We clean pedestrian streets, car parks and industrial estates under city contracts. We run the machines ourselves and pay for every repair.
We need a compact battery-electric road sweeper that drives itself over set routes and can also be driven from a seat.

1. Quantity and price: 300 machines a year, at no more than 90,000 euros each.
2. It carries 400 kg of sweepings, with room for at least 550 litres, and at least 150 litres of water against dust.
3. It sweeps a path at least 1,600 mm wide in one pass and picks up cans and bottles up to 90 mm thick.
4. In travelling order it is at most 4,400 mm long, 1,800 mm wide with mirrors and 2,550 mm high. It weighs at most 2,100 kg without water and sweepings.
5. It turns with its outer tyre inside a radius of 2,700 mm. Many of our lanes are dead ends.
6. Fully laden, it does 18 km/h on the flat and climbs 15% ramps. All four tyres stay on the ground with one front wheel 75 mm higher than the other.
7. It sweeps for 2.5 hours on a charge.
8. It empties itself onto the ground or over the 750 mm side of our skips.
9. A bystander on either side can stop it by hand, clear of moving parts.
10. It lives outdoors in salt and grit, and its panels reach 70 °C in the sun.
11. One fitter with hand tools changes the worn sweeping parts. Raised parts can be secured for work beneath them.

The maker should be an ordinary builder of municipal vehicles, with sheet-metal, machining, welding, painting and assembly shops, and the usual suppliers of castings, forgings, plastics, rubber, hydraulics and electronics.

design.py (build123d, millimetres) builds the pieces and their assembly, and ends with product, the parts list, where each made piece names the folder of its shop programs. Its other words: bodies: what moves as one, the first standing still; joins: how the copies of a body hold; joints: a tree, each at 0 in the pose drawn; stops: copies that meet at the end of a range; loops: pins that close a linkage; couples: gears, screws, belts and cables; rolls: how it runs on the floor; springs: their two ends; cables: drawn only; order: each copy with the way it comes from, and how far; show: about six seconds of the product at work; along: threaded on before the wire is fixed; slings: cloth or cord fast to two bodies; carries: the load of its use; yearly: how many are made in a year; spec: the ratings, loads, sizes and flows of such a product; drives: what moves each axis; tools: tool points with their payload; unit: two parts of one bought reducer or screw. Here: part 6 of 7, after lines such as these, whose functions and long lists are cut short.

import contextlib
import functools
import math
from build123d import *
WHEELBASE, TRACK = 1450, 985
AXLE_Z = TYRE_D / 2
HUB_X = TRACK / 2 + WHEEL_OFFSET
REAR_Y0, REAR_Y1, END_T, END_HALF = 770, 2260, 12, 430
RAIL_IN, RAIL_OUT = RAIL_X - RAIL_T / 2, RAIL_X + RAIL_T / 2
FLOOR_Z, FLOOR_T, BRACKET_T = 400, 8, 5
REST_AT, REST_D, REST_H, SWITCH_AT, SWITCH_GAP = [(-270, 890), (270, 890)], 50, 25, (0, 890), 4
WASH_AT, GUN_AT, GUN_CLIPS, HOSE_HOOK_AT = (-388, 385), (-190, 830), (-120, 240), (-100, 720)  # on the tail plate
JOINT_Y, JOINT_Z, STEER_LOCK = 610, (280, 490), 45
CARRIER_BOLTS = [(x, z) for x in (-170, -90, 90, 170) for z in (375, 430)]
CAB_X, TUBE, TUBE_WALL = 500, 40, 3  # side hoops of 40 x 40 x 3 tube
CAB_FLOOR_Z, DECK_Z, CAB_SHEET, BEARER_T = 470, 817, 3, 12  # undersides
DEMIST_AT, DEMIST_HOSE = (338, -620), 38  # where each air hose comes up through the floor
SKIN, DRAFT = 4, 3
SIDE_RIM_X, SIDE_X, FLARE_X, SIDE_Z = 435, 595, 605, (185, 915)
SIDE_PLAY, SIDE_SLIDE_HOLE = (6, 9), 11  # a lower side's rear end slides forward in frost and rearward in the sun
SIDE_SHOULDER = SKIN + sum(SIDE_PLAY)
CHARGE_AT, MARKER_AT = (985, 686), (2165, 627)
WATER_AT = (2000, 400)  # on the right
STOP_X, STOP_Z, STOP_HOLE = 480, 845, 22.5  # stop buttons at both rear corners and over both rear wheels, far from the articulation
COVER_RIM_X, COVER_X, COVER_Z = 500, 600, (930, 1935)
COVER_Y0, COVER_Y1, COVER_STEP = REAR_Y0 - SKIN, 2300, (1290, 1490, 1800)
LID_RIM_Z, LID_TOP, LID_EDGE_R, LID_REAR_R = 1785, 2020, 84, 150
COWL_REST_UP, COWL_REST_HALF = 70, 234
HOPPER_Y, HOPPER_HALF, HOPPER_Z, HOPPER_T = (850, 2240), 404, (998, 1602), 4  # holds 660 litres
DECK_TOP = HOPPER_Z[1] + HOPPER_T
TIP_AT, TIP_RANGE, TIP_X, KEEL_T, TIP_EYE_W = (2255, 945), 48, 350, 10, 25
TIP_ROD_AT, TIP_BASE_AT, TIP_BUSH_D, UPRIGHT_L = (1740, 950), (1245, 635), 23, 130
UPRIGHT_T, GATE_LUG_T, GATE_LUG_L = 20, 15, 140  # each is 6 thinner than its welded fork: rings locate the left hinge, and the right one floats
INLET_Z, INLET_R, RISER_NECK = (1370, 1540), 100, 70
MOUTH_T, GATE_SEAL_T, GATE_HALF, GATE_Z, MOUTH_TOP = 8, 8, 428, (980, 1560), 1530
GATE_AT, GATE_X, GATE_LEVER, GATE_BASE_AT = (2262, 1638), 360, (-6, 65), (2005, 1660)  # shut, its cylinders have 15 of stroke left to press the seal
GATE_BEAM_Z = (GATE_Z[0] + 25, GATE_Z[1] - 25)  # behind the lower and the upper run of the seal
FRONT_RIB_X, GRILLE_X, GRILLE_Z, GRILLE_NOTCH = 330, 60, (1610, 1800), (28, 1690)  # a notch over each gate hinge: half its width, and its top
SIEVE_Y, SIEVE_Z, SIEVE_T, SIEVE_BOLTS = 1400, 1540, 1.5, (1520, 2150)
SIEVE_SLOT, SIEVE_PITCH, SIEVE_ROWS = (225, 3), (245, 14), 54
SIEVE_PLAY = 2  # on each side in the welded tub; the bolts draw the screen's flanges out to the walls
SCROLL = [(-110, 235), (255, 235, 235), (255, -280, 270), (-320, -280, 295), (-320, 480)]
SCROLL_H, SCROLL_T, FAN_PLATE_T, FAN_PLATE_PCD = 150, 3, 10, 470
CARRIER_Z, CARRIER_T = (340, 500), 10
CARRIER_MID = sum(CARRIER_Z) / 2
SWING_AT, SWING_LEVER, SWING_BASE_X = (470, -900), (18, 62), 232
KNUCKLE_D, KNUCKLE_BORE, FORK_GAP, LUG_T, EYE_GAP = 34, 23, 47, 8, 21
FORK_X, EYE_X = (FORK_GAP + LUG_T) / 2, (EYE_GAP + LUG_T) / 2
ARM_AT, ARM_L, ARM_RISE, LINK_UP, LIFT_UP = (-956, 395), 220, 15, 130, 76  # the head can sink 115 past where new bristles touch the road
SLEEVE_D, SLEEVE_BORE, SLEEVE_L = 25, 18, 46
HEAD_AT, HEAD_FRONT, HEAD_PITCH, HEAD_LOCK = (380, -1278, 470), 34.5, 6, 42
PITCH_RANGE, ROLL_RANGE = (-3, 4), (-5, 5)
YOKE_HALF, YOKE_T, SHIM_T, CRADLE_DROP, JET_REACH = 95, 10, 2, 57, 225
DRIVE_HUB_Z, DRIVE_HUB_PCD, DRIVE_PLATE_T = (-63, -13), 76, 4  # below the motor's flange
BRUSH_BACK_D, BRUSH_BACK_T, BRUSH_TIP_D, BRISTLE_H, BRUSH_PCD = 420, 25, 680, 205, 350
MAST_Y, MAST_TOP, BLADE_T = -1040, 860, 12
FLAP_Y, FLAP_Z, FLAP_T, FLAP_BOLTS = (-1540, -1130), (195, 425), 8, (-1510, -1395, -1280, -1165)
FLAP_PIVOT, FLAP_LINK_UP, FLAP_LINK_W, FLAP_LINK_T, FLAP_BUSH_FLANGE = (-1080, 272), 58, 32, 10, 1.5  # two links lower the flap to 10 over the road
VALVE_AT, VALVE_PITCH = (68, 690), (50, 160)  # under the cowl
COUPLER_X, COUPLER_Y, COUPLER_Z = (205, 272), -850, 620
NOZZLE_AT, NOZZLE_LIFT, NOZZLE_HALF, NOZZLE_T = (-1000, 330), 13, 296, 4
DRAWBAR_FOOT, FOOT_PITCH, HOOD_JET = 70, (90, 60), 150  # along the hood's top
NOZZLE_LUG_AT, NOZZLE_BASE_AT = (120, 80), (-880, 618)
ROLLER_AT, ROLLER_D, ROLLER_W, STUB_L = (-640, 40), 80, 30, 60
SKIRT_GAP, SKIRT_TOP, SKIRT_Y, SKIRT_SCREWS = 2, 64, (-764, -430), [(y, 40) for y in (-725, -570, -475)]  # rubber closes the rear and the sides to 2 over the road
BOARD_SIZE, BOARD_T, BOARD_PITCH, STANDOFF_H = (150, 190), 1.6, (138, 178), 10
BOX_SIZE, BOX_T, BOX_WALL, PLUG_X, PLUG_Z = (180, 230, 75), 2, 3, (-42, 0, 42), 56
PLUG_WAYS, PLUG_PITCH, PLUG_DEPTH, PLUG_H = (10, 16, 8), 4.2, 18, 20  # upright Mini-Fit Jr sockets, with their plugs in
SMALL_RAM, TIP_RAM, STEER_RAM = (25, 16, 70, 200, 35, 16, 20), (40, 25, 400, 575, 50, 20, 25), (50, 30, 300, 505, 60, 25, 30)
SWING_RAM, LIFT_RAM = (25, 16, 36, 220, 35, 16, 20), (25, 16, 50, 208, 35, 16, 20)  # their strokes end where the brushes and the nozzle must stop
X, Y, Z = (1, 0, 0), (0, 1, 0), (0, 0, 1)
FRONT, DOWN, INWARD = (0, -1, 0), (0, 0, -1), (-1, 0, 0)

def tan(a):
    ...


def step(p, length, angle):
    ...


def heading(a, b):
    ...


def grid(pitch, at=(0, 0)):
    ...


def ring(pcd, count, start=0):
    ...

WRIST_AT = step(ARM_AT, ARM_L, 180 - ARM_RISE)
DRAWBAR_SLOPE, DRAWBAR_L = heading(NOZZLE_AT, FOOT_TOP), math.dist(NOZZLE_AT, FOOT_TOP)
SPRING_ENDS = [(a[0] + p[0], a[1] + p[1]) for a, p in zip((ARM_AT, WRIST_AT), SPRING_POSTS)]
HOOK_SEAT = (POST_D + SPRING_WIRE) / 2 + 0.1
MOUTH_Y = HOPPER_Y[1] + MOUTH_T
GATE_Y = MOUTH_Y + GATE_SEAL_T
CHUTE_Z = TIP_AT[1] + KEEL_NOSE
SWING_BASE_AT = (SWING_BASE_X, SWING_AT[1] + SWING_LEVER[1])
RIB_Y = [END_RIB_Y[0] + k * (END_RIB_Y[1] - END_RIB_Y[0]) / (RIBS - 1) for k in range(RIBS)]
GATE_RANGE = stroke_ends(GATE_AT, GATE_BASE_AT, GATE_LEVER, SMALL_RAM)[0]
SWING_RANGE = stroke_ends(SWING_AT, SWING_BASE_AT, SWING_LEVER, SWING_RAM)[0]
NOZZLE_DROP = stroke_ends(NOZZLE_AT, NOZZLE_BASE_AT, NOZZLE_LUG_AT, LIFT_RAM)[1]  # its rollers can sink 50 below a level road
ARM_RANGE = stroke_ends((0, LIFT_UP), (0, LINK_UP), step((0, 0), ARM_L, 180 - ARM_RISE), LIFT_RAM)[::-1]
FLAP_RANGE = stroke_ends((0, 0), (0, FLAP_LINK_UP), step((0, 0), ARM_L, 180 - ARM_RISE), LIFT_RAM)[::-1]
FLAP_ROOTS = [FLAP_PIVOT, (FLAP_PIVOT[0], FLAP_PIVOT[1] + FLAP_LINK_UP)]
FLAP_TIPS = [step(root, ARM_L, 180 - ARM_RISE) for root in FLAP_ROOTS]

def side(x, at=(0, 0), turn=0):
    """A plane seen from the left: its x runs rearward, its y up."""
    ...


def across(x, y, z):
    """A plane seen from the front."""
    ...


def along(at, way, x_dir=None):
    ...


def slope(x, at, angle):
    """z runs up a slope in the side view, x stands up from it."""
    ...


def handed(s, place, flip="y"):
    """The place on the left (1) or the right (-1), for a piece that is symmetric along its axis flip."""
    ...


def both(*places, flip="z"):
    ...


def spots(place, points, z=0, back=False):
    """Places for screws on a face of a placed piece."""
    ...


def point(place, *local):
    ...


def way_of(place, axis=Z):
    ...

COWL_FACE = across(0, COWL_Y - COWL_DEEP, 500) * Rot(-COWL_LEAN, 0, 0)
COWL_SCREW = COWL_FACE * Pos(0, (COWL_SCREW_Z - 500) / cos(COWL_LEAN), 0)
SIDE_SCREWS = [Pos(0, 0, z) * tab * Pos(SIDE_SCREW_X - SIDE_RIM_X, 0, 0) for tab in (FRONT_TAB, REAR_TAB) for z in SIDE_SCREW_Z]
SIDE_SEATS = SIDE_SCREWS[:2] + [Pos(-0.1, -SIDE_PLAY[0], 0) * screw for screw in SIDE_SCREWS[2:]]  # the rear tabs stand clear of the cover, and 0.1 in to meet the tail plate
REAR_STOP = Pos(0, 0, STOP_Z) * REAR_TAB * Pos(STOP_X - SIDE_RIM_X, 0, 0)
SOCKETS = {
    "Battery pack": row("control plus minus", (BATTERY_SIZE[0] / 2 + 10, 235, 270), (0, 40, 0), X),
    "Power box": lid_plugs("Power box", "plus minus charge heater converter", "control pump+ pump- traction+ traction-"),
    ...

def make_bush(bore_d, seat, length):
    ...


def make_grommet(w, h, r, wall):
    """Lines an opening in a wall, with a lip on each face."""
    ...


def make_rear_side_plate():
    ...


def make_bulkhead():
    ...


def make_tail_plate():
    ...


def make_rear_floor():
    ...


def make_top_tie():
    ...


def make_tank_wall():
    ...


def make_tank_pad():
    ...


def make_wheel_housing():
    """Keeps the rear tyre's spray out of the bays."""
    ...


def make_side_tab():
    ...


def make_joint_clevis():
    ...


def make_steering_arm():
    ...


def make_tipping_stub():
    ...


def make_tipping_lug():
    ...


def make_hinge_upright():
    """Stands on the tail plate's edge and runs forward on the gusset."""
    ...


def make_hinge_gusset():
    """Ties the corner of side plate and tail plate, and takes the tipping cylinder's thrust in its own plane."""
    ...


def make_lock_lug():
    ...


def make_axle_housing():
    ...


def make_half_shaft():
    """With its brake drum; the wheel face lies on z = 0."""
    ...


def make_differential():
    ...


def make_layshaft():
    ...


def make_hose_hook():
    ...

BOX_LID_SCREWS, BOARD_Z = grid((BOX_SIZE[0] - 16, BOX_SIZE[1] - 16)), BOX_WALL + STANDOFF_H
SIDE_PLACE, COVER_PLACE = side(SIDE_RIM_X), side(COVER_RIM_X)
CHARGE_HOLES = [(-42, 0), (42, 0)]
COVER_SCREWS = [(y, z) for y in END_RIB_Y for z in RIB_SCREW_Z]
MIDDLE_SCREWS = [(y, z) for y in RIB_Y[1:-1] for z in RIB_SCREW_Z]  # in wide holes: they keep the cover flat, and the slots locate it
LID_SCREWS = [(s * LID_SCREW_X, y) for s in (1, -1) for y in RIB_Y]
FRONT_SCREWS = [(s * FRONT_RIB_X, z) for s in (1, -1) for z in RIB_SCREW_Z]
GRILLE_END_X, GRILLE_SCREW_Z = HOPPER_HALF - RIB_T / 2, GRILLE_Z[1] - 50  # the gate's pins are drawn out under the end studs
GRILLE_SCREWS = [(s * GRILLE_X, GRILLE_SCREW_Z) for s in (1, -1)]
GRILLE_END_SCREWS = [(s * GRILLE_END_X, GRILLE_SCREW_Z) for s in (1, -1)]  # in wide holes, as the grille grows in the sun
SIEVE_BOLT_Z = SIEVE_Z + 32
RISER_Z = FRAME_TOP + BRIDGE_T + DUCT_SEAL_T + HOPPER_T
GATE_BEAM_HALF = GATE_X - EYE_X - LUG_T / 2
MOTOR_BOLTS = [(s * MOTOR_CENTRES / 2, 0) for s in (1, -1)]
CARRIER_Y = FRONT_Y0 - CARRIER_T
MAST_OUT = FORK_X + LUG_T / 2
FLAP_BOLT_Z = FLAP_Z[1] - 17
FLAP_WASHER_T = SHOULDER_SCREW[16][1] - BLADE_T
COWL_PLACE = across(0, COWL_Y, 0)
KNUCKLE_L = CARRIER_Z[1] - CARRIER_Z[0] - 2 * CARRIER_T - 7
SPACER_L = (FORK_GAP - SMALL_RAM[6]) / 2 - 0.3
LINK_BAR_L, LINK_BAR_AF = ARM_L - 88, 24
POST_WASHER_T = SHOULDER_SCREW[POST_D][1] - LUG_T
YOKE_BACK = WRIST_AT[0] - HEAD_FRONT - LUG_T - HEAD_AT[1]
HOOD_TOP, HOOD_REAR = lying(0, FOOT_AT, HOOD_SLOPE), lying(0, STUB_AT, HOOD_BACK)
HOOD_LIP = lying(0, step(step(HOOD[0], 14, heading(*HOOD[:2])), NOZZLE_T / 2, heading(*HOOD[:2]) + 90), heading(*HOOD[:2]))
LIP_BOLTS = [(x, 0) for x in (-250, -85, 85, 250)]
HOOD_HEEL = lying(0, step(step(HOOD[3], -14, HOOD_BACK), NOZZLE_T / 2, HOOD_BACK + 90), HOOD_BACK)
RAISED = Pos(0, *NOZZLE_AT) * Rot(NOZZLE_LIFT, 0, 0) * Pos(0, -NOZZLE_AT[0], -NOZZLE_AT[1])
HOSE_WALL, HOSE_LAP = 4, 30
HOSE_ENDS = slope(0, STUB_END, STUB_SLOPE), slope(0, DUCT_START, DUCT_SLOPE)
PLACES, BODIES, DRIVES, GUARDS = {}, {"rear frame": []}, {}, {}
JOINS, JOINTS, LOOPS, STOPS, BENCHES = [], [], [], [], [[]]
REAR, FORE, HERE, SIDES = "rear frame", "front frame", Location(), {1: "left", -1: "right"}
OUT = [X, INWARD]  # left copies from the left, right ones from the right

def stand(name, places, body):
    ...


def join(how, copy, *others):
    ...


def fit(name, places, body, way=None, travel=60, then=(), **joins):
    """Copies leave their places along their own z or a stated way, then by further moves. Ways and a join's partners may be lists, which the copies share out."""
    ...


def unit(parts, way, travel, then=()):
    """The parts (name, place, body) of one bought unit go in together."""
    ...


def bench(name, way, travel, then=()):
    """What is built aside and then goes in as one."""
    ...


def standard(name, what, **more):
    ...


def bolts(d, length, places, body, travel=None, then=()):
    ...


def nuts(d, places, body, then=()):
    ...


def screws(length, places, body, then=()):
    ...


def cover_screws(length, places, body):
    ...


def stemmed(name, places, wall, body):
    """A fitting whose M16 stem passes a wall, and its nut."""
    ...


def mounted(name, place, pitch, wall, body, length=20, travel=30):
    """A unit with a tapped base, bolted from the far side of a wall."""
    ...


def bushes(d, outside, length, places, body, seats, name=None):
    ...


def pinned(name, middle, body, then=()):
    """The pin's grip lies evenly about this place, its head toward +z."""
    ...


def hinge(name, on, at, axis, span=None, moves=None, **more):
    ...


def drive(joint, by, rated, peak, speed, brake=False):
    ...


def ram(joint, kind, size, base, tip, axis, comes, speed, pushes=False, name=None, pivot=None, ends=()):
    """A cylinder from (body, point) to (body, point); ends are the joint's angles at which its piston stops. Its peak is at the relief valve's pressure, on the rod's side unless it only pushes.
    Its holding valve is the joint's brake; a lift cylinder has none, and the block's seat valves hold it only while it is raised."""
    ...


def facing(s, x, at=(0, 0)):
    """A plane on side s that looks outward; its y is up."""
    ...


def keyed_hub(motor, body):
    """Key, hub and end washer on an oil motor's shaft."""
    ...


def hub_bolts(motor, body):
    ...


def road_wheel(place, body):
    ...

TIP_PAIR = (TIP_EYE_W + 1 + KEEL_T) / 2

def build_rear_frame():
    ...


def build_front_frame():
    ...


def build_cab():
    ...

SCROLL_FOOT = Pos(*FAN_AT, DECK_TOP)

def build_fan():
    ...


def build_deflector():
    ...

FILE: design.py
def build_hopper():
    body, front_y = "hopper", HOPPER_Y[0] - HOPPER_T
    hinge(body, REAR, (0, *TIP_AT), INWARD, (0, TIP_RANGE))
    for s, name in SIDES.items():
        ram(body, "Tipping", TIP_RAM, (REAR, (s * TIP_X, *TIP_BASE_AT)), (body, (s * TIP_X, *TIP_ROD_AT)), X, (Z, 100), 3, True, f"{name} tipping")
        pinned("Tipping pin", facing(s, TIP_X, TIP_BASE_AT), REAR)
    with bench(body, Z, 200):
        tub = fit("Hopper tub", HERE, body)
        front = fit("Hopper front", across(0, front_y + HOPPER_T / 2, 0), body, weld=tub)
        mouth = fit("Hopper mouth", across(0, MOUTH_Y - MOUTH_T / 2, 0), body, Y, weld=tub)
        deck = fit("Hopper deck", Pos(0, 0, DECK_TOP - HOPPER_T / 2), body, weld=(tub, front, mouth))
        fit("Hopper keel", both(*[side(TIP_X + k * TIP_PAIR) for k in SIDES]), body, DOWN, 100, weld=tub)
        fit("Chute", Pos(0, MOUTH_Y, CHUTE_Z), body, Y, weld=mouth)
        foot = fit("Hopper foot", side(-RAIL_OUT, (REST_AT[0][1], HOPPER_Z[0] - TUBE / 2)), body, DOWN, weld=tub)
        STOPS.append({"joint": body, "at": 0, "between": [foot, "Hopper rest-1"]})
        low, high = fit("Inlet plate", [Pos(0, JOINT_Y, z + s * HOPPER_T / 2) for z, s in zip(INLET_Z, SIDES)], body, FRONT, weld=front)
        fit("Inlet wall", Pos(0, JOINT_Y, INLET_Z[0] + HOPPER_T), body, FRONT, 360, weld=(front, low, high))
        riser = fit("Riser", Pos(0, JOINT_Y, RISER_Z), body, DOWN, weld=low)
        fit("Riser flange", Pos(0, JOINT_Y, RISER_Z - HOPPER_T / 2), body, DOWN, weld=riser)
        neck = fit("Riser neck", Pos(0, JOINT_Y, INLET_Z[1]) * Rot(0, 0, 90), body, weld=high)
        fit("Cover rib", both(*[across(0, y, 0) for y in RIB_Y]), body, OUT, weld=tub)
        fit("Front stud", [Pos(x, front_y, z) * Rot(0, 0, 180) for x, z in FRONT_SCREWS], body, FRONT, weld=front)
        fit("Grille stud", both(side(GRILLE_X), side(GRILLE_END_X)), body, Z, weld=deck)
        lugs = fit("Gate lug", both(side(GATE_X, GATE_AT)), body, Z, weld=deck)
        fit("Gate anchor", both(*[side(GATE_X + k * EYE_X, GATE_BASE_AT) for k in SIDES]), body, Z, weld=deck)
        scroll = fit("Fan scroll", SCROLL_FOOT, body, weld=deck)
        outlet = SCROLL_FOOT * side(SCROLL[0][0] - SCROLL_T / 2)
        wall = fit("Outlet wall", outlet, body, Z, 160, weld=(deck, scroll))
        top = fit("Scroll top", SCROLL_FOOT * Pos(0, 0, SCROLL_H + FAN_PLATE_T / 2), body, weld=(scroll, wall))
        fit("Fan guard", SCROLL_FOOT * across(0, SCROLL[-1][1] + HOPPER_T / 2, 0), body, Y, weld=(deck, scroll, wall, top))
        fit("Silencer pad", outlet * Pos(0, 0, -10 - SCROLL_T / 2), body, INWARD, 30, [[0, -365, 0], [0, 0, 300]], glue=wall)
        bushes(16, SLEEVE_BORE, GATE_LUG_T, [facing(s, GATE_X + GATE_LUG_T / 2, GATE_AT) for s in SIDES], body, lugs, "Gate bush")
        build_deflector()
        fit("Riser cap", Pos(0, JOINT_Y, INLET_Z[1] + RISER_NECK), body, press=neck)
        seats = [facing(s, HOPPER_HALF, (y, SIEVE_BOLT_Z)) for s in SIDES for y in SIEVE_BOLTS]
        with bench("screen", DOWN, 120, [[0, 900, 0]]):
            screen = fit("Screen", HERE, body)
            fit("Screen rib", both(side(SIEVE_PITCH[0] / 2)), body, Z, 70, weld=screen)
            fit("Weld nut", [p for seat in seats for p in spots(seat, [(0, 0)], -HOPPER_T - SIEVE_PLAY - SIEVE_T, True)], body, travel=10, weld=screen)
        bolts(6, 20, seats, body)
        build_fan()
    fit("Hopper hinge ring", [facing(s, s * TIP_X + UPRIGHT_T / 2, TIP_AT) for s in SIDES], body, Y)
    for s in SIDES:
        pinned("Tipping pin", facing(s, TIP_X, TIP_AT), body)
        pinned("Tipping pin", facing(s, TIP_X, TIP_ROD_AT), body)

    hinge("gate", body, (0, *GATE_AT), X, (0, GATE_RANGE))
    with bench("gate", Y, 100):
        plate = fit("Gate", across(0, GATE_Y + HOPPER_T / 2, 0), "gate")
        ribs = fit("Gate rib", both(*[side(GATE_X + k * EYE_X, GATE_AT) for k in SIDES]), "gate", Y, 80, weld=plate)
        fit("Gate beam", [side(-GATE_BEAM_HALF, (GATE_Y + HOPPER_T + TUBE / 2, z)) for z in GATE_BEAM_Z], "gate", Y, 80, weld=(plate, ribs[1], ribs[3]))
        fit("Gate seal", across(0, GATE_Y, 0), "gate", glue=plate)
    fit("Gate hinge ring", [facing(s, s * GATE_X + GATE_LUG_T / 2, GATE_AT) for s in SIDES], "gate", Y, 80)
    lever = tuple(a + b for a, b in zip(GATE_AT, GATE_LEVER))
    for s, name in SIDES.items():
        ram("gate", "Small", SMALL_RAM, (body, (s * GATE_X, *GATE_BASE_AT)), ("gate", (s * GATE_X, *lever)), INWARD, (Z, 70), 20, name=f"{name} gate", ends=[GATE_RANGE] * (s > 0))
        for at, on in ((GATE_AT, "gate"), (lever, "gate"), (GATE_BASE_AT, body)):
            pinned("Eye pin", facing(s, GATE_X, at), on)

    fit("Front cover", across(0, COVER_Y0 + SKIN / 2, 0), body, Z, 1050)
    fit("Sliding screw", spots(across(0, COVER_Y0, 0), FRONT_SCREWS), body, travel=18)
    fit("Air grille", across(0, COVER_Y1 - SKIN / 2, 0), body, Y, 30)
    grille = along((0, COVER_Y1, 0), Y, INWARD)
    cover_screws(16, spots(grille, GRILLE_SCREWS), body)
    fit("Sliding screw", spots(grille, GRILLE_END_SCREWS), body, travel=18)
    fit("Hopper lid", Pos(0, 0, LID_RIM_Z), body, travel=260)
    fit("Sliding screw", spots(Pos(0, 0, LID_TOP), LID_SCREWS), body, travel=18)
    for s, name in SIDES.items():
        fit(f"{name.capitalize()} hopper cover", handed(s, COVER_PLACE, "x"), body, travel=120)
        fit("Sliding screw", [facing(s, COVER_X, p) for p in COVER_SCREWS + MIDDLE_SCREWS], body, travel=18)


def build_sides():
    for s, name in SIDES.items():
        with bench(f"{name} side", (s, 0, 0), 180):
            fit(f"{name.capitalize()} side", handed(s, SIDE_PLACE, "x"), REAR)
            stemmed("Side marker", [facing(s, SIDE_X, MARKER_AT)], SKIN, REAR)
            if s > 0:
                socket = side(SIDE_X, CHARGE_AT)
                fit("Charge socket", socket, REAR)
                cover_screws(12, spots(socket, CHARGE_HOLES, -SKIN, True), REAR)
            else:
                stemmed("Water inlet", [facing(s, SIDE_X, WATER_AT)], SKIN, REAR)
            buttons = [handed(s, REAR_STOP), facing(s, SIDE_X, (WHEELBASE, STOP_Z))]
            fit("Stop button", buttons, REAR)
            fit("Stop button nut", [p for button in buttons for p in spots(button, [(0, 0)], -SKIN, True)], REAR, travel=50)
        cover_screws(12, [handed(s, seat) for seat in SIDE_SCREWS[:2]], REAR)
        fit("Cover spring", [handed(s, seat) for seat in SIDE_SCREWS[2:]], REAR)
        fit("Long sliding screw", [handed(s, seat * Pos(0, 0, sum(SIDE_PLAY))) for seat in SIDE_SEATS[2:]], REAR, travel=SIDE_SHOULDER + 14)


# ---- Tool carrier, nozzle and brushes
MAST_FACE = across(0, MAST_Y - LUG_T, 0)
SPRINGS, HEAD_MOTORS = [], {}


def spacers(middle, body):
    """One on each side of a cylinder's eye in a fork."""
    fit("Pin spacer", [middle * Rot(turn, 0, 0) * Pos(0, 0, SMALL_RAM[6] / 2 + 0.15) for turn in (0, 180)], body, Z, 260)
    return middle


def sleeves(x, pivots, body, tube):
    """Welded in and reamed; then the bushes go in."""
    middles = [side(x, at) for at in pivots]
    copies = fit("Pivot sleeve", middles, body, travel=SLEEVE_L + 2, weld=tube)
    bushes(16, SLEEVE_BORE, 20, [middle * Rot(turn, 0, 0) * Pos(0, 0, SLEEVE_L / 2) for middle in middles for turn in (0, 180)], body, copies)


def build_nozzle():
    body = "nozzle"
    lug_at, lip = tuple(a + b for a, b in zip(NOZZLE_AT, NOZZLE_LUG_AT)), RAISED * HOOD_LIP
    hinge(body, FORE, (0, *NOZZLE_AT), X, (NOZZLE_DROP, 0))
    with bench(body, DOWN, 130):
        foot = fit("Draw foot", RAISED * HOOD_TOP * Pos(0, 0, LUG_T / 2), body)
        bar = fit("Draw bar", RAISED * slope(0, NOZZLE_AT, DRAWBAR_SLOPE) * Pos(0, 0, -TUBE / 2), body, way_of(RAISED * HOOD_TOP), weld=foot)
        fit("Draw lug", [side(k * EYE_X, lug_at, DRAWBAR_SLOPE + NOZZLE_LIFT + 180) for k in SIDES], body, Z, weld=bar)
        sleeves(0, [NOZZLE_AT], body, bar)
        with bench("hood", way_of(RAISED * HOOD_TOP, DOWN), 40):
            hood = fit("Nozzle hood", RAISED, body)
            fit("Nozzle side", [RAISED * p for p in both(side(NOZZLE_HALF + CARRIER_T / 2))], body, OUT, weld=hood)
            stub = fit("Nozzle stub", RAISED * HOOD_REAR, body, weld=hood)
        bolts(8, 12, spots(RAISED * HOOD_TOP, grid(FOOT_PITCH), -NOZZLE_T, True), body)
        stemmed("Spray jet", spots(RAISED * HOOD_TOP, [(0, HOOD_JET - DRAWBAR_FOOT)], -NOZZLE_T, True), NOZZLE_T, body)  # wets the dust as it enters the duct
        fit("Nozzle flap", lip * Pos(0, 0, NOZZLE_T / 2), body, travel=20)
        fit("Nozzle strip", lip * Pos(0, 0, NOZZLE_T + CAB_SHEET / 2), body, travel=20)
        bolts(6, 20, spots(lip, LIP_BOLTS, NOZZLE_T + CAB_SHEET), body)
        nuts(6, spots(lip, LIP_BOLTS, -NOZZLE_T, True), body)
        heel = RAISED * HOOD_HEEL * Rot(0, 180, 0)
        fit("Rear skirt", heel * Pos(0, 0, 1.5 * NOZZLE_T), body, travel=20)
        fit("Nozzle strip", heel * Pos(0, 0, 2 * NOZZLE_T + CAB_SHEET / 2), body, travel=20)
        screws(20, spots(heel, LIP_BOLTS, 2 * NOZZLE_T + CAB_SHEET), body)
        nuts(6, spots(heel, LIP_BOLTS, 0, True), body)
        for s, name in SIDES.items():
            cheek = NOZZLE_HALF + CARRIER_T
            fit("Side skirt", RAISED * side(s * (cheek + NOZZLE_T / 2)), body, (s, 0, 0), 20)
            fit("Skirt strip", RAISED * side(s * (cheek + NOZZLE_T + CAB_SHEET / 2)), body, (s, 0, 0), 20)
            screws(16, [RAISED * facing(s, cheek + NOZZLE_T + CAB_SHEET, p) for p in SKIRT_SCREWS], body)
            axle = RAISED * facing(s, cheek, ROLLER_AT)
            fit("Nozzle roller", axle * Pos(0, 0, 0.2), f"{name} roller")
            fit("Roller screw", axle, body)
            fit(standard("Roller nut", "ISO4035 M12"), spots(axle, [(0, 0)], -CARRIER_T, True), body, travel=12)
            hinge(f"{name} roller", body, point(axle), X)
    pinned("Fork pin", side(0, NOZZLE_AT), FORE)
    ram(body, "Lift", LIFT_RAM, (FORE, (0, *NOZZLE_BASE_AT)), (body, (0, *lug_at)), X, (Z, 480), 6, ends=(NOZZLE_DROP, 0))
    pinned("Eye pin", side(0, lug_at), body)
    pinned("Fork pin", spacers(side(0, NOZZLE_BASE_AT), FORE), FORE, [[0, 0, 200]])
    cuffs = HOSE_ENDS[0] * Pos(0, 0, -HOSE_LAP), HOSE_ENDS[1]
    hose, *ends = unit([("Nozzle hose", HERE, FORE), ("Hose cuff", cuffs[0], body), ("Hose cuff", cuffs[1], FORE)], DOWN, 250)
    join("sew", hose, *ends)
    for place, cuff, on, tube in zip(cuffs, ends, (body, FORE), (stub, "Suction tube-1")):
        clip, = stand("Hose clip", place * Pos(0, 0, HOSE_LAP / 2), on)
        BENCHES[-1].append({"put": [clip], "in_place": "opened"})
        join("clamp", cuff, tube, clip)
    return hose


def build_flap():
    """A parallelogram on the nose blade's right, with a cylinder across it, takes the centre flap down with the nozzle."""
    lower, upper, bar = "flap lift", "flap link", "flap bar"
    seat = BLADE_T / 2 + FLAP_WASHER_T
    link_x = seat + 0.1 + FLAP_LINK_T / 2
    spacer_x = link_x + FLAP_LINK_T / 2 + FLAP_BUSH_FLANGE + 0.05
    eye_x = spacer_x + SPACER_L + 0.05 + LIFT_RAM[6] / 2
    hinge(lower, FORE, (-link_x, *FLAP_ROOTS[0]), INWARD, FLAP_RANGE)
    hinge(upper, FORE, (-link_x, *FLAP_ROOTS[1]), INWARD)
    hinge(bar, lower, (-link_x, *FLAP_TIPS[0]), INWARD)
    LOOPS.append({"between": [upper, bar], "at": [-link_x, *FLAP_TIPS[1]], "axis": list(INWARD)})
    with bench("centre flap", FRONT, 600):
        fit("Flap bar", side(0), bar)
        fit("Centre flap", side((BLADE_T + FLAP_T) / 2), bar, travel=20)
        fit("Flap strip", side(BLADE_T / 2 + FLAP_T + CAB_SHEET / 2), bar, travel=20)
        bolts(6, 20, [side(BLADE_T / 2 + FLAP_T + CAB_SHEET, (y, FLAP_BOLT_Z)) for y in FLAP_BOLTS], bar)
        fit("Flap washer", [facing(-1, BLADE_T / 2, at) for at in FLAP_TIPS], bar)
        for body, root, tip in zip((lower, upper), FLAP_ROOTS, FLAP_TIPS):
            with bench(body, INWARD, 30):
                link = fit("Flap link", side(-link_x, root, 180 - ARM_RISE), body)
                fit("Flap bush", [facing(-1, link_x + FLAP_LINK_T / 2, at) for at in (root, tip)], body, travel=15, press=link)
        fit("Flap screw", facing(-1, seat, FLAP_TIPS[1]), bar, travel=32)
    fit("Flap washer", [facing(-1, BLADE_T / 2, at) for at in FLAP_ROOTS], FORE, FRONT, 60)
    fit("Flap screw", facing(-1, seat, FLAP_ROOTS[0]), FORE, travel=32)
    ram(lower, "Lift", LIFT_RAM, (FORE, (-eye_x, *FLAP_ROOTS[1])), (bar, (-eye_x, *FLAP_TIPS[0])), X, (INWARD, 60), 15, ends=FLAP_RANGE)
    for at, body in ((FLAP_ROOTS[1], FORE), (FLAP_TIPS[0], bar)):
        fit("Pin spacer", facing(-1, spacer_x, at), body, Z, 28)
        fit("Long flap screw", facing(-1, seat, at), body, travel=65)

def build_brush(s):
    name = SIDES[s]
    swing, arm, head, link, roll, pitch, brush = (f"{name} {part}" for part in ("swing", "lift", "head", "link", "tilt", "pitch", "brush"))
    x, link_x = SWING_AT[0], SWING_AT[0] + MAST_OUT + 11
    above = lambda at, by: (at[0], at[1] + by)
    post = handed(s, Pos(*SWING_AT, CARRIER_MID), "z")
    hinge(swing, FORE, point(post), (0, 0, s), (0, SWING_RANGE))
    base, lever = (s * SWING_BASE_AT[0], SWING_BASE_AT[1], CARRIER_MID), point(post, *SWING_LEVER, 0)
    ram(swing, "Swing", SWING_RAM, (FORE, base), (swing, lever), (0, 0, s), (FRONT, 100), 20, ends=(0, SWING_RANGE))
    with bench(swing, FRONT, 150):
        tube = fit("Knuckle tube", post, swing)
        webs = [fit("Knuckle web", post * Pos(0, 0, k * EYE_X), swing, way_of(post, (0, 0, k)), 70, weld=tube) for k in SIDES]
        for k in SIDES:
            fit("Knuckle cheek", side(s * x + k * FORK_X, ARM_AT), swing, (k, 0, 0), weld=tuple(webs))
        fit("Swing bush", [post * Rot(turn, 0, 0) * Pos(0, 0, KNUCKLE_L / 2) for turn in (0, 180)], swing, travel=25, press=tube)
    pinned("Swing pin", Pos(*point(post)), FORE)
    pinned("Eye pin", Pos(*base), FORE)
    pinned("Eye pin", Pos(*lever), swing)

    hinge(arm, swing, (s * x, *ARM_AT), INWARD, ARM_RANGE)
    with bench(arm, FRONT, 80):
        tube = fit("Brush arm", slope(s * x, ARM_AT, 180 - ARM_RISE) * Pos(0, 0, -TUBE / 2), arm)
        sleeves(s * x, (ARM_AT, WRIST_AT), arm, tube)
    pinned("Fork pin", facing(s, x, ARM_AT), swing)
    hinge(head, arm, (s * x, *WRIST_AT), INWARD)
    plate = handed(s, across(HEAD_AT[0], WRIST_AT[0] - HEAD_FRONT - LUG_T / 2, HEAD_AT[2]), "z")
    with bench(head, FRONT, 100):
        front = fit("Head plate", plate, head)
        fit("Head cheek", [side(s * x + k * FORK_X, WRIST_AT) for k in SIDES], head, Y, weld=front)
    pinned("Fork pin", facing(s, x, WRIST_AT), head)
    top, wrist_top, eye = above(ARM_AT, LINK_UP), above(WRIST_AT, LINK_UP), above(WRIST_AT, LIFT_UP)
    ram(arm, "Lift", LIFT_RAM, (swing, (s * x, *top)), (head, (s * x, *eye)), X, (Z, 150), 10, pivot=(s * x, *above(ARM_AT, LIFT_UP)), ends=ARM_RANGE)
    pinned("Fork pin", spacers(facing(s, x, eye), head), head)
    top_pin = spacers(facing(s, x, top), swing) * Pos(0, 0, 11)
    hinge(link, swing, (s * link_x, *top), INWARD)
    LOOPS.append({"between": [link, head], "at": [s * link_x, *wrist_top], "axis": list(INWARD)})
    ends = [slope(s * link_x, top, -ARM_RISE), slope(s * link_x, wrist_top, 180 - ARM_RISE)]
    with bench(link, (s, 0, 0), 40):
        fit("Link bar", ends[0] * Pos(0, 0, -(ARM_L + LINK_BAR_L) / 2), link)
        fit(standard("Link nut", "ISO4035 M16"), [end * Pos(0, 0, (LINK_BAR_L - ARM_L) / 2) for end in ends], link, travel=10)
        for end, body in zip(ends, (swing, head)):
            unit([("Rod end", end, link), ("Rod end ball", end, body)], way_of(end), 35)
    pinned("Link pin", top_pin, swing)
    pinned("Link pin", facing(s, x + 11, wrist_top), head)
    spring_x, lean = s * (x - MAST_OUT - POST_WASHER_T - 15), heading(*SPRING_ENDS)
    spring = fit("Arm spring", slope(spring_x, SPRING_ENDS[0], lean) * Pos(0, 0, -HOOK_SEAT), swing, (-s, 0, 0))
    for at, body in zip(SPRING_ENDS, (swing, head)):
        with bench(f"{body} post", (-s, 0, 0), 50):
            fit("Spring post", facing(-s, MAST_OUT + POST_WASHER_T - x, at), body)
            fit("Post washer", facing(-s, MAST_OUT - x, at), body, (s, 0, 0), 15)
    SPRINGS.append({"copy": spring, **{key: [body, [spring_x, *step(at, -k * HOOK_SEAT, lean)]] for key, body, at, k in zip(("from", "to"), (swing, head), SPRING_ENDS, SIDES)}})

    yoke = Pos(s * HEAD_AT[0], *HEAD_AT[1:])
    cradle = yoke * Rot(HEAD_PITCH, 0, 0)
    motor = HEAD_MOTORS[s] = cradle * Pos(0, 0, -CRADLE_DROP)
    fit("Head yoke", yoke, roll, FRONT)
    clamps = bolts(10, 20, [along(point(yoke, u, YOKE_BACK + LUG_T, 0), Y) for u in (0, -s * HEAD_LOCK, s * HEAD_LOCK)], roll)
    hinge(roll, head, point(yoke), Y, ROLL_RANGE, holds_by=[clamps[1], front])
    with bench(pitch, FRONT, 150):
        fit("Motor cradle", cradle, pitch)
        by = unit([("Brush motor", motor, pitch), ("Brush motor shaft", motor, brush)], way_of(motor), 130)
        bolts(10, 25, spots(motor, MOTOR_BOLTS, 12), pitch)
        stemmed("Spray jet", spots(motor, [(0, -JET_REACH)], -YOKE_T, True), YOKE_T, pitch)
        keyed_hub(motor, brush)
        disc = motor * Pos(0, 0, DRIVE_HUB_Z[0] - DRIVE_PLATE_T)
        fit("Drive plate", disc * Pos(0, 0, DRIVE_PLATE_T / 2), brush, way_of(disc, DOWN), 30)
        hub_bolts(motor, brush)
        unit([("Brush back", disc, brush), ("Bristles", disc, brush)], way_of(disc, DOWN), 30)
        bolts(8, 50, spots(disc, ring(BRUSH_PCD, 4, 20), -BRUSH_BACK_T, True), brush)
        fit("Flange nut M8", spots(disc, ring(BRUSH_PCD, 4, 20), DRIVE_PLATE_T), brush, travel=23)
    fit("Clamp shim", [cradle * facing(k, YOKE_HALF - SHIM_T / 2) for k in SIDES], pitch, way_of(cradle), 90)
    clamps = bolts(10, 25, [cradle * facing(k, YOKE_HALF + YOKE_T, (0, z)) for z in (0, HEAD_LOCK) for k in SIDES], pitch)
    hinge(pitch, roll, point(yoke), X, PITCH_RANGE, holds_by=[clamps[2], f"Head yoke-{len(PLACES['Head yoke'])}"])
    hinge(brush, pitch, point(motor), way_of(motor, (0, 0, -s)))
    drive(brush, by, 60, 80, 900)  # 40 cm3 at 110 and 150 bar


def build_carrier():
    with bench("carrier", FRONT, 100):
        back = fit("Carrier back", across(0, CARRIER_Y + CARRIER_T / 2, 0), FORE)
        masts = fit("Mast side", both(side(FORK_X)), FORE, FRONT, weld=back)
        fit("Carrier wing", both(*[Pos(*SWING_AT, z + s * CARRIER_T / 2) for z, s in zip(CARRIER_Z, SIDES)]), FORE, OUT, weld=[(back, mast) for mast in masts])
        fit("Swing anchor", both(*[Pos(*SWING_BASE_AT, CARRIER_MID + s * EYE_X) for s in SIDES]), FORE, FRONT, 140, weld=back)
        front = fit("Mast front", MAST_FACE * Pos(0, 0, -LUG_T / 2), FORE, weld=tuple(masts))
        blade = fit("Nose blade", side(0), FORE, FRONT, weld=front)
        fit("Cowl rest", both(COWL_FACE * Pos(0, COWL_REST_UP, 0) * Rot(90, 0, 0)), FORE, OUT, weld=blade)
        fit("Coupler stand", [Pos(s * sum(COUPLER_X) / 2, 0, 0) for s in SIDES], FORE, weld=back)
    bolts(12, 25, spots(across(0, CARRIER_Y, 0), CARRIER_BOLTS), FORE, 130)
    stemmed("Quick coupler", [Pos(s * x, COUPLER_Y, COUPLER_Z) for s in SIDES for x in COUPLER_X], BRACKET_T, FORE)
    for s in SIDES:
        mounted("Brush valve block", MAST_FACE * Pos(s * VALVE_AT[0], VALVE_AT[1]), VALVE_PITCH, LUG_T, FORE)
    hose = build_nozzle()
    build_flap()
    for s in SIDES:
        build_brush(s)
    fit("Cowl", COWL_PLACE, FORE, travel=230)
    cover_screws(16, [COWL_SCREW], FORE)
    return hose


build_rear_frame()
build_front_frame()
build_cab()
build_hopper()
WHEELS = [road_wheel(facing(s, HUB_X, (y, AXLE_Z)), f"{name} {end} wheel") for s, name in SIDES.items() for y, end in ((0, "front"), (WHEELBASE, "rear"))]
build_sides()
HOSE = build_carrier()


# ======== Cables and hoses
CABLES = []
ORANGE, LEAD, OIL, WATER, AIR, CORD = "#e8701a plastic", "black plastic", "black rubber", "#3b6fb5 rubber", "#2a2c30 rubber", "#9aa0a4 rubber"
OPPOSITE = {"Brush valve block-1": 2, "Brush motor-1": 2, "Quick coupler-1": 3, "Quick coupler-2": 4, "Swing cylinder barrel-1": 2, "Lift cylinder barrel-3": 4, "Spray jet-2": 3}


def cable(d, finish, *way, r=None):
    """A way is a row of corners. A body's name holds for those that follow; (copy, socket, length) runs straight out of a socket. Bends take four diameters."""
    body, stops, ends = REAR, [], []
    for k, item in enumerate(way):
        if isinstance(item, str):
            body = item
        elif isinstance(item[0], str):
            (name, number), body = item[0].rsplit("-", 1), next(b for b, copies in BODIES.items() if item[0] in copies)
            at, out = map(Vector, SOCKETS[name][item[1]])
            ends = [(body, Vector(point(PLACES[name][int(number) - 1], *(at + out * length)))) for length in (0, item[2])]
            stops += ends[::-1] if k else ends
        else:
            stops.append((body, Vector(item)))
    legs = [b - a for (_, a), (_, b) in zip(stops, stops[1:])]
    ways = [leg.normalized() for leg in legs]
    turns = [0, *[tan(a.get_angle(b) / 2) for a, b in zip(ways, ways[1:])], 0]
    through = [(*stops[0], ways[0])]
    for k in range(1, len(legs)):
        reach = turns[k] * min(r or 4 * d, *[legs[j].length / (turns[j] + turns[j + 1] + 1e-9) for j in (k - 1, k)])
        through += [(stops[k][0], stops[k][1] + ways[j] * s * reach, ways[j]) for j, s in ((k - 1, -1), (k, 1))]
    through = [a for a, b in zip(through, [*through[1:], stops[-1]]) if a is through[0] or (a[1] - b[1]).length > 2] + [(*stops[-1], ways[-1])]
    CABLES.append({"d": d, "finish": finish, "through": [[on, list(at), list(heads)] for on, at, heads in through]})


def twin(d, finish, *left, ends=((), ()), r=None):
    """A hose of the left brush, and its mirror image on the right brush's units; ends are their last runs, where these differ."""
    def right(item):
        if isinstance(item, str):
            return item.replace("left", "right")
        if isinstance(item[0], str):
            name, far_end = item[0].rsplit("-", 1)[0], item[1] + "2"
            return (f"{name}-{OPPOSITE[item[0]]}", far_end if far_end in SOCKETS[name] else item[1], item[2])
        return (-item[0], *item[1:])

    for way in ((*left, *ends[0]), map(right, (*left, *ends[1]))):
        cable(d, finish, *way, r=r)


# The right motor's pair is crossed, so that the brushes turn against each other
TO_MOTOR = [((550, -1235, 470), ("Brush motor-1", "in", 85)), ((590, -1220, 490), ("Brush motor-1", "out", 70))]
twin(17, OIL, ("Quick coupler-2", "nose", 45), (175, -915, 1025), (55, -985, 915), (175, -1015, 750), "left swing", (660, -1015, 695), (680, -995, 445), "left pitch",
     ends=TO_MOTOR, r=110)
twin(17, OIL, ("Quick coupler-1", "nose", 40), (145, -880, 1005), (60, -940, 915), (150, -960, 735), "left swing", (600, -985, 680), (650, -990, 480), "left pitch",
     ends=TO_MOTOR[::-1], r=110)
cable(8, CORD, "left head", (298, -1203, 442), (298, -1180, 442), FORE, (0, -1103, 454), (-128, -1071, 450), (-128, -1048, 450))
cable(8, CORD, "right head", (-298, -1203, 442), (-298, -1180, 442), FORE, (0, -1103, 440), (128, -1071, 450), (128, -1048, 450))

# Oil. Each pump section has its own line: to the main valve block, to the brushes, to the steering unit. All returns meet before the cooler
cable(34, OIL, ("Pump set-1", "suction", 200), ("Oil tank-1", "suction", 200))
cable(17, OIL, ("Pump set-1", "fan", 70), (305, 1060, 355), (205, 1125, 375), (-190, 1505, 380), (-290, 1845, 320), (-385, 1800, 500), ("Main valve block-1", "pressure", 70))
cable(15, OIL, ("Pump set-1", "brushes", 85), (320, 1045, 360), (-30, 765, 375), FORE, (-22, 610, 430), (10, 325, 420), (100, 50, 445), (80, -615, 460), (135, -740, 430),
      (165, -810, 565), ("Brush valve block-1", "in", 70))
cable(15, OIL, ("Pump set-1", "steering", 20), (355, 1125, 315), (275, 955, 365), (45, 775, 370), FORE, (22, 610, 430), (-5, 440, 405), (-110, 30, 490), (-120, -330, 415),
      ("Steering column-1", "in", 87))
cable(20, OIL, ("Main valve block-1", "return", 195), (-575, 1400, 690), (-560, 1025, 370), (-330, 750, 325), (-345, 740, 400), ("Oil cooler-1", "in", 15))
cable(20, OIL, ("Oil cooler-1", "out", 20), (-340, 715, 325), (-570, 1005, 370), (-570, 1100, 570), ("Oil tank-1", "return", 110))
cable(20, OIL, ("Brush valve block-1", "out", 75), (175, -1020, 700), (150, -820, 560), (70, -650, 345), (90, -475, 355), (135, 265, 355), (5, 450, 360), (0, 610, 430), REAR,
      (20, 770, 375), (-70, 755, 335), (-235, 735, 325), (-385, 770, 300), (-440, 882, 347))
cable(15, OIL, ("Brush valve block-2", "in2", 25), (-200, -1035, 850), (20, -1025, 885), (180, -1015, 731))
cable(15, OIL, ("Brush valve block-2", "out2", 90), (-125, -1245, 785), (100, -1155, 755), (179, -1047, 726))
cable(15, OIL, ("Steering column-1", "out", 82), (115, -410, 395), (99, -330, 355))

# The cylinder lies on the left, so it pushes to steer right
cable(11, OIL, ("Steering column-1", "right", 112), (145, -200, 420), (115, -70, 392), ("Steering cylinder barrel-1", "push", 45))
cable(11, OIL, ("Steering column-1", "left", 137), (170, -200, 450), (140, -20, 420), (140, 40, 385), (115, 250, 385), ("Steering cylinder barrel-1", "pull", 45))

# The four hoses to the hopper lie in a bight whose tip is at the hinge, so their length holds as it tips
cable(15, OIL, ("Main valve block-1", "fan_in", 60), (-385, 2150, 895), (-385, 2245, 895), "hopper", (-385, 2245, 985), (-385, 2150, 985), (-410, 2090, 980), (-435, 2080, 1050),
      (-425, 2080, 1595), (-350, 1945, 1775), ("Fan motor-1", "in2", 25))
cable(15, OIL, ("Main valve block-1", "fan_out", 75), (-402, 2150, 895), (-402, 2245, 895), "hopper", (-402, 2245, 985), (-402, 2150, 985), (-420, 2095, 1005),
      (-420, 2095, 1625), (-385, 1920, 1765), ("Fan motor-1", "out2", 20))
cable(9, OIL, ("Main valve block-1", "gate_open", 35), (-420, 2055, 900), (-415, 2150, 895), (-415, 2245, 895), "hopper", (-415, 2245, 985), (-415, 2150, 985),
      (-425, 2125, 1010), (-425, 2105, 1750), ("Small cylinder barrel-2", "pull", 25), r=45)
cable(9, OIL, ("Main valve block-1", "gate_shut", 50), (-425, 2150, 895), (-425, 2245, 895), "hopper", (-425, 2245, 985), (-425, 2150, 985), (-415, 2130, 1700),
      ("Small cylinder barrel-2", "push", 50), r=45)
cable(9, OIL, ("Small cylinder barrel-1", "pull", 20), "hopper", (305, 2095, 1765), (-85, 1995, 1780), (-335, 2070, 1775), (-424, 2106, 1714))
cable(9, OIL, ("Small cylinder barrel-1", "push", 25), "hopper", (305, 2090, 1775), (-325, 2105, 1785), (-402, 2106, 1710))
cable(11, OIL, ("Main valve block-1", "wash_in", 25), ("Wash pump-1", "in", 65))
cable(11, OIL, ("Main valve block-1", "wash_out", 30), ("Wash pump-1", "out", 60))

# The tipping hoses leave the barrels near their pins
cable(11, OIL, ("Tipping cylinder barrel-2", "push", 60), REAR, (-405, 1355, 645), (-380, 1395, 695), (-310, 1685, 865), ("Main valve block-1", "tip_up", 60))
cable(11, OIL, ("Tipping cylinder barrel-2", "pull", 50), (-390, 1340, 690), REAR, (-405, 1275, 635), (-470, 1395, 620), (-310, 1685, 680),
      ("Main valve block-1", "tip_down", 65))
cable(11, OIL, ("Tipping cylinder barrel-1", "push", 50), REAR, (430, 1335, 625), (475, 1205, 525), (310, 1085, 340), (90, 1080, 380), (-225, 1080, 375), (-330, 1090, 325),
      (-410, 1185, 505), (-398, 1356, 642))
cable(11, OIL, ("Tipping cylinder barrel-1", "pull", 55), (390, 1340, 690), REAR, (395, 1270, 625), (380, 1170, 480), (310, 1070, 340), (-115, 1040, 385), (-340, 1085, 325),
      (-425, 1185, 500), (-439, 1338, 627))

# A brush swings out and rises, and nozzle and flap rise, as its cylinder pulls
twin(15, OIL, ("Brush valve block-1", "spin_in", 56), (175, -985, 560), ("Quick coupler-1", "stem", 70))
twin(15, OIL, ("Brush valve block-1", "spin_out", 26), (220, -1030, 580), ("Quick coupler-2", "stem", 75))
twin(9, OIL, ("Brush valve block-1", "swing_in", 26), ("Swing cylinder barrel-1", "push", 51))
twin(9, OIL, ("Brush valve block-1", "swing_out", 21), ("Swing cylinder barrel-1", "pull", 21))
twin(9, OIL, ("Brush valve block-1", "lift_down", 46), (200, -990, 555), (225, -920, 550), (340, -900, 600), "left swing", (470, -900, 620),
     ("Lift cylinder barrel-3", "push", 24))
twin(9, OIL, ("Brush valve block-1", "lift_up", 41), (340, -895, 620), "left swing", (475, -885, 640), ("Lift cylinder barrel-3", "pull", 27))
cable(9, OIL, ("Brush valve block-1", "nozzle_up", 50), (55, -915, 735), (10, -875, 725), (10, -940, 555), ("Lift cylinder barrel-1", "pull", 40))
cable(9, OIL, ("Brush valve block-1", "nozzle_down", 40), (135, -1040, 640), (40, -895, 785), (-10, -920, 695), ("Lift cylinder barrel-1", "push", 50))
cable(9, OIL, ("Brush valve block-2", "nozzle_down2", 40), (-165, -1100, 400), ("Lift cylinder barrel-2", "push", 40))
cable(9, OIL, ("Brush valve block-2", "nozzle_up2", 36), (-165, -1062, 500), (-185, -1075, 350), (-120, -1150, 340), ("Lift cylinder barrel-2", "pull", 55))

# Two brake circuits, and water
cable(6, OIL, ("Axle housing-1", "brakes", 15), (-125, 1340, 380), (5, 770, 355), FORE, (-15, 610, 390), (-170, 180, 305), (-245, -175, 385), ("Pedal unit-1", "rear_brakes", 20))
cable(6, OIL, ("Pedal unit-1", "front_brakes", 40), (-150, -400, 445), (275, 165, 550), (335, 190, 540), "front axle", (335, 0, 560), (335, 0, 401),
      ("Brake caliper-1", "lead", 55))
cable(6, OIL, ("Brake caliper-2", "lead", 65), (-320, 0, 401), (-320, 0, 560), FORE, (-320, 190, 540), (-280, 165, 570), (15, -180, 486))
cable(12, WATER, ("Tank outlet-1", "lead", 60), (-305, 1960, 360), (-440, 1985, 490), ("Spray pump-1", "in", 50))
cable(12, WATER, ("Wash pump-1", "water", 60), (-440, 1988, 498))
cable(10, OIL, ("Wash pump-1", "gun", 50), (-487, 1880, WASH_AT[1]), (WASH_AT[0], 2120, WASH_AT[1]), (WASH_AT[0], REAR_Y1 - 20, WASH_AT[1]))
WASH_COIL = [(HOSE_HOOK_AT[0] + x, REAR_Y1 + 6 + 2.75 * k, HOSE_HOOK_AT[1] + z) for k, (x, z) in enumerate(4 * [(-110, 5), (110, 5), (110, -300), (-110, -300)])]  # 4.5 m on its hook
cable(10, OIL, ("Wash coupling-1", "hose", 100), *WASH_COIL[:-1], (GUN_AT[0] - 105, *WASH_COIL[-1][1:]), ("Wash gun-1", "hose", 60), r=100)
cable(10, LEAD, ("Spray pump-1", "out", 45), (-405, 1965, 650), (-325, 1800, 635), (-320, 1410, 630), (-375, 1160, 525), (-395, 1110, 365), (-290, 860, 365), (-35, 760, 365),
      FORE, (-20, 610, 408), (-105, -35, 443), (-75, -570, 458), (-30, -650, 456), (20, -715, 445), (35, -760, 470), (55, -1030, 905), ("Brush valve block-1", "water", 45))
cable(12, WATER, ("Water inlet-1", "lead", 15), (-428, 1983, 478))
cable(10, LEAD, ("Brush valve block-2", "water", 25), (0, -1070, 870), (53, -1033, 875))
twin(8, LEAD, ("Brush valve block-1", "jet", 22), (100, -1070, 545), (245, -925, 530), (340, -925, 585), "left swing", (450, -925, 590), (555, -940, 580), (590, -1030, 410),
     "left pitch", (505, -1330, 430), (440, -1440, 440), ("Spray jet-2", "lead", 28), r=40)
cable(8, LEAD, ("Brush valve block-1", "jet2", 10), (90, -1080, 545), (80, -1055, 360), (70, -1010, 330), "nozzle", (60, -930, 300), ("Spray jet-1", "lead", 20))

# Warm air goes under the floor to the two demisters
for s, outlet, nozzle in ((1, "air2", "Demister-1"), (-1, "air", "Demister-2")):
    x, y = s * DEMIST_AT[0], DEMIST_AT[1]
    cable(DEMIST_HOSE, AIR, ("Heater-1", outlet, 160), (x, -268, 370), (x, y + 35, 370), (x, y - 20, 525), (nozzle, "air", 15), r=115)
# 80 V: each pole and each phase has its own 50 mm2 lead
cable(14, ORANGE, ("Battery pack-1", "plus", 35), (480, 1760, 480), ("Power box-1", "plus", 40))
cable(14, ORANGE, ("Battery pack-1", "minus", 35), (425, 1695, 520), ("Power box-1", "minus", 70))
cable(14, ORANGE, ("Power box-1", "pump+", 80), ("Motor controller-1", "plus", 35))
cable(14, ORANGE, ("Power box-1", "pump-", 80), ("Motor controller-1", "minus", 35))
cable(14, ORANGE, ("Power box-1", "traction+", 60), ("Motor controller-2", "plus", 40))
cable(14, ORANGE, ("Power box-1", "traction-", 65), ("Motor controller-2", "minus", 40))
cable(14, ORANGE, ("Motor controller-1", "u", 70), (375, 1680, 865), (395, 1205, 645), ("Pump set-1", "u", 10))
cable(14, ORANGE, ("Motor controller-1", "v", 65), (425, 1815, 810), (325, 1760, 815), (310, 1355, 770), ("Pump set-1", "v", 35))
cable(14, ORANGE, ("Motor controller-1", "w", 30), (450, 1875, 805), (315, 1770, 830), (315, 1355, 785), ("Pump set-1", "w", 85))
cable(14, ORANGE, ("Motor controller-2", "u", 60), (360, 2020, 445), (320, 1950, 365), (-110, 1840, 370), ("Traction motor-1", "u", 35))
cable(14, ORANGE, ("Motor controller-2", "v", 60), (400, 2085, 595), (380, 2020, 440), (315, 1920, 365), (-90, 1815, 370), ("Traction motor-1", "v", 45))
cable(14, ORANGE, ("Motor controller-2", "w", 60), (390, 2130, 560), (420, 1940, 365), (-60, 1785, 370), ("Traction motor-1", "w", 60))
cable(22, ORANGE, ("Charge socket-1", "lead", 10), (570, 1000, 575), (585, 1515, 635), ("Power box-1", "charge", 140))
cable(9, ORANGE, ("Power box-1", "converter", 50), ("Converter-1", "supply", 35))
cable(10, ORANGE, ("Power box-1", "heater", 55), (445, 1890, 445), (285, 1815, 355), (270, 1015, 385), (25, 770, 370), FORE, (20, 610, 408), (30, 395, 425), (-105, 160, 520),
      ("Heater-1", "supply", 25))
cable(7, LEAD, ("Motor controller-2", "encoder", 35), (370, 2030, 605), (335, 2015, 445), (320, 1965, 365), (-40, 1885, 385), ("Traction motor-1", "encoder", 15))
cable(7, LEAD, ("Motor controller-1", "encoder", 25), (430, 1835, 905), ("Pump set-1", "encoder", 70))

# 12 V looms of the rear frame and their branches
cable(14, LEAD, ("Converter-1", "out", 75), (360, 2245, 325), (-465, 2250, 330), ("Service battery-1", "charge", 75))
cable(14, LEAD, ("Board case-1", "supply", 40), (340, 765, 320), (280, 1005, 280), (180, 1125, 375), (-190, 1430, 380), (-325, 1970, 360), (-515, 2035, 445),
      ("Service battery-1", "out", 70))
cable(12, LEAD, ("Board case-1", "drives", 15), (350, 775, 305), (340, 1335, 605), (380, 1450, 625), ("Power box-1", "control", 50))
cable(8, LEAD, ("Board case-1", "lamps", 10), (365, 765, 340), (350, 1135, 450), (415, 1290, 590), (580, 1540, 645), (575, 2045, 630), ("Side marker-1", "lead", 35))
cable(8, LEAD, (307, 898, 298), (348, 880, 361))
cable(10, LEAD, ("Main valve block-1", "coils", 45), (-435, 2010, 600), (-355, 2010, 460), (-305, 1955, 325), (-215, 1955, 375), (160, 1950, 380), (250, 1900, 385),
      (325, 1810, 350), (433, 1661, 586))
cable(7, LEAD, ("Battery pack-1", "control", 10), (368, 1416, 619))
cable(7, LEAD, ("Motor controller-1", "control", 25), (410, 1860, 605), (456, 1752, 569))
cable(7, LEAD, ("Motor controller-2", "control", 35), (390, 2030, 720), (414, 1929, 674))
cable(7, LEAD, ("Spray pump-1", "lead", 20), (-480, 2125, 590), (-485, 2025, 432))
cable(7, LEAD, ("Oil tank-1", "switch", 25), (-400, 1115, 340), (-295, 1085, 325), (-255, 1130, 375), (-117, 1370, 379))
cable(7, LEAD, ("Oil cooler-1", "fan", 10), (-330, 770, 315), (-300, 980, 285), (-303, 1089, 328))
cable(5, LEAD, ("Level switch-1", "lead", 25), (55, 1920, 385), (-288, 1821, 366))
cable(5, LEAD, ("Tail lamp-2", "lead", 45), (564, 2082, 629))
cable(5, LEAD, ("Tail lamp-1", "lead", 25), (-310, 2235, 325), (310, 2235, 330), (565, 2235, 515), (566, 2076, 629))
cable(5, LEAD, ("Side marker-2", "lead", 10), (-362, 2235, 601))
cable(5, LEAD, ("Camera-1", "lead", 10), (-180, 2065, 385), (-317, 1937, 361))
cable(6, LEAD, ("Stop button-1", "lead", 20), (417, 2144, 700))
cable(6, LEAD, ("Stop button-2", "lead", 30), (417, 1600, 597))
cable(6, LEAD, ("Stop button-3", "lead", 15), (-477, 2022, 428))
cable(6, LEAD, ("Stop button-4", "lead", 30), (-585, 1545, 635), (-303, 1882, 363))
cable(5, LEAD, ("Hopper switch-1", "lead", 20), (320, 925, 920), (355, 960, 850), (340, 1030, 800), (345, 1076, 466))
cable(5, LEAD, ("Load cell-1", "lead", 30), (-150, 928, 916), (40, 932, 916), (96, 922, 929))
cable(5, LEAD, ("Load cell-2", "lead", 30), (160, 923, 926.5))

# Main loom over the articulation, and the looms of the cab
cable(16, LEAD, ("Vehicle controller-1", "main", 70), (200, 315, 955), (200, 315, 760), (110, 300, 635), (40, 395, 405), (30, 550, 330), (0, 610, 408), REAR, (20, 770, 345),
      (155, 995, 375), (227, 1069, 330))
cable(5, LEAD, ("Angle sensor-1", "lead", 10), (21, 564, 355))
cable(12, LEAD, ("Vehicle controller-1", "board", 45), (330, -275, 960), ("Board case-2", "supply", 45))
cable(10, LEAD, ("Vehicle controller-1", "computer", 40), (315, 305, 930), (245, 340, 930), (-245, 340, 915), ("Driving computer-1", "supply", 45))
cable(10, LEAD, ("Vehicle controller-1", "cab", 35), (320, 45, 930), (320, -225, 930), (253, -250, 829), (440, -322, 505), (455, -400, 480), (455, -722, 495), (70, -722, 495),
      ("Steering column-1", "lead", 49))
cable(6, LEAD, ("Console-1", "lead", 7), (-175, -145, 825), (258, -250, 829))
cable(6, LEAD, ("Seat-1", "lead", 12), (-15, 265, 830), (-69, -169, 826))
cable(6, LEAD, ("Pedal unit-1", "lead", 27), (-190, -722, 495))
cable(6, LEAD, ("Heater-1", "control", 25), (50, 155, 645), (107, 305, 625))
cable(12, LEAD, ("Board case-2", "drives", 35), (395, -300, 495), (395, -505, 490), (395, -600, 485), (385, -650, 450), (340, -720, 440), (200, -775, 495), (170, -780, 520),
      (90, -790, 765), (140, -930, 870), ("Brush valve block-1", "coils", 75))
cable(10, LEAD, ("Brush valve block-2", "coils", 25), (50, -1070, 875), (103, -1031, 872))
cable(5, LEAD, ("Pillar lamp-1", "lead", 18), (515, -755, 570), (435, -735, 455), (410, -630, 450), (410, -630, 495), (455, -560, 487.5))
cable(5, LEAD, ("Sonar-1", "lead", 19), (475, -450, 455), (410, -631, 464))
cable(5, LEAD, ("Horn-1", "lead", 22), (234, -657, 446), (330, -657, 446), (385, -608, 446), (385, -608, 500), (455, -580, 488.5))
cable(5, LEAD, ("Pillar lamp-2", "lead", 20), (-515, -755, 565), (-475, -740, 465), (-420, -640, 460), (-400, -615, 480), (-400, -640, 510), (-380, -722, 495), (-60, -722, 495), (100, -722, 495))
cable(5, LEAD, ("Sonar-2", "lead", 19), (-475, -450, 455), (-421, -641, 460))
cable(8, LEAD, ("Board case-2", "lamps", 45), (445, -262, 930), (460, -200, 955), (460, 160, 1010), (460, 170, 1910), (440, 165, 1945), (435, 95, 2010), (420, -625, 2000),
      (420, -660, 1975), (380, -670, 1995), (-380, -675, 1995), ("Roof lamp-1", "lead", 27))
cable(5, LEAD, ("Roof lamp-2", "lead", 11), (392, -667, 1989))
cable(5, LEAD, ("Roof spot-1", "lead", 17), (-360, -675, 1995))
cable(5, LEAD, ("Roof spot-2", "lead", 15), (381, -669, 1994))
cable(5, LEAD, ("Beacon stalk-1", "lead", 12), (315, 385, 1822), (315, 335, 1822), (430, 270, 1820), (460, 169, 1822))
cable(6, LEAD, ("Wiper drive-1", "lead", 34), (0, -575, 935), (0, -650, 640), (0, -690, 630), (90, -722, 495))
cable(6, LEAD, ("Lidar-1", "lead", 55), (-50, -730, 1985), (-370, -685, 2000), (-415, -605, 2000), (-420, -560, 2000), (-430, 125, 2015), (-440, 165, 1950), (-465, 185, 1895),
      (-470, 140, 1005), ("Driving computer-1", "lidar", 15))
cable(5, LEAD, ("Antenna-1", "lead", 10), (0, -770, 1955), (0, -760, 1945), (0, -735, 1955), (-85, -710, 1985), (-375, -635, 1990), (-395, -605, 1995), (-410, -565, 2000),
      (-415, 125, 2015), (-445, 180, 1940), (-465, 195, 1885), (-470, 175, 1450), (-465, 145, 1000), ("Driving computer-1", "antenna", 15))

# Inside each board case, a lead runs from each wall socket to its plug on the board
for case, body in zip(PLACES["Board case"], (REAR, FORE)):
    for x in PLUG_X:
        wall_y, plug_y = -BOX_SIZE[1] / 2 + 8, PLUG_DEPTH - BOARD_SIZE[1] / 2
        cable(8, LEAD, body, point(case, x, wall_y, PLUG_Z), point(case, x, plug_y, PLUG_Z), point(case, x, plug_y, BOARD_Z + BOARD_T))

if __name__ == "__main__":
    assembly = Compound(children=[
        *[place * make_rear_floor() for place in PLACES["Rear floor"]],  # Rear floor
        *[place * make_rear_side_plate() for place in PLACES["Rear side plate"]],  # Rear side plate
        *[place * make_bulkhead() for place in PLACES["Bulkhead"]],  # Bulkhead
        *[place * make_tail_plate() for place in PLACES["Tail plate"]],  # Tail plate
        *[place * make_tank_wall() for place in PLACES["Tank wall"]],  # Tank wall
        *[place * make_top_tie() for place in PLACES["Top tie"]],  # Top tie
        *[place * make_side_tab() for place in PLACES["Side tab"]],  # Side tab
        *[place * make_joint_clevis() for place in PLACES["Joint clevis"]],  # Joint clevis
        *[place * make_steering_arm() for place in PLACES["Steering arm"]],  # Steering arm
        *[place * make_tipping_stub() for place in PLACES["Tipping stub"]],  # Tipping stub
        *[place * make_tipping_lug() for place in PLACES["Tipping lug"]],  # Tipping lug
        *[place * make_hinge_gusset() for place in PLACES["Hinge gusset"]],  # Hinge gusset
        *[place * make_hinge_upright() for place in PLACES["Hinge upright"]],  # Hinge upright
        *[place * make_wheel_housing() for place in PLACES["Wheel housing"]],  # Wheel housing
        *[place * make_lock_lug() for place in PLACES["Lock lug"]],  # Lock lug
        *[place * make_hose_hook() for place in PLACES["Hose hook"]],  # Hose hook
        *[place * make_bush(20, TIP_BUSH_D, UPRIGHT_T) for place in PLACES["Bush 20"]],  # Bush 20
        *[place * make_grommet(*GUARDS["Edge guard 190x58"]) for place in PLACES["Edge guard 190x58"]],  # Edge guard 190x58
        *[place * make_grommet(*GUARDS["Edge guard 92x110"]) for place in PLACES["Edge guard 92x110"]],  # Edge guard 92x110
        *[place * make_grommet(*GUARDS["Edge guard 230x200"]) for place in PLACES["Edge guard 230x200"]],  # Edge guard 230x200
        *[place * make_grommet(*GUARDS["Edge guard 270x100"]) for place in PLACES["Edge guard 270x100"]],  # Edge guard 270x100
        *[place * make_grommet(*GUARDS["Edge guard 185x85"]) for place in PLACES["Edge guard 185x85"]],  # Edge guard 185x85
        *[place * make_tank_pad() for place in PLACES["Tank pad"]],  # Tank pad
        *[place * make_axle_housing() for place in PLACES["Axle housing"]],  # Axle housing
        *[place * make_half_shaft() for place in PLACES["Half shaft"]],  # Half shaft
        *[place * make_differential() for place in PLACES["Differential"]],  # Differential
        *[place * make_layshaft() for place in PLACES["Layshaft"]],  # Layshaft
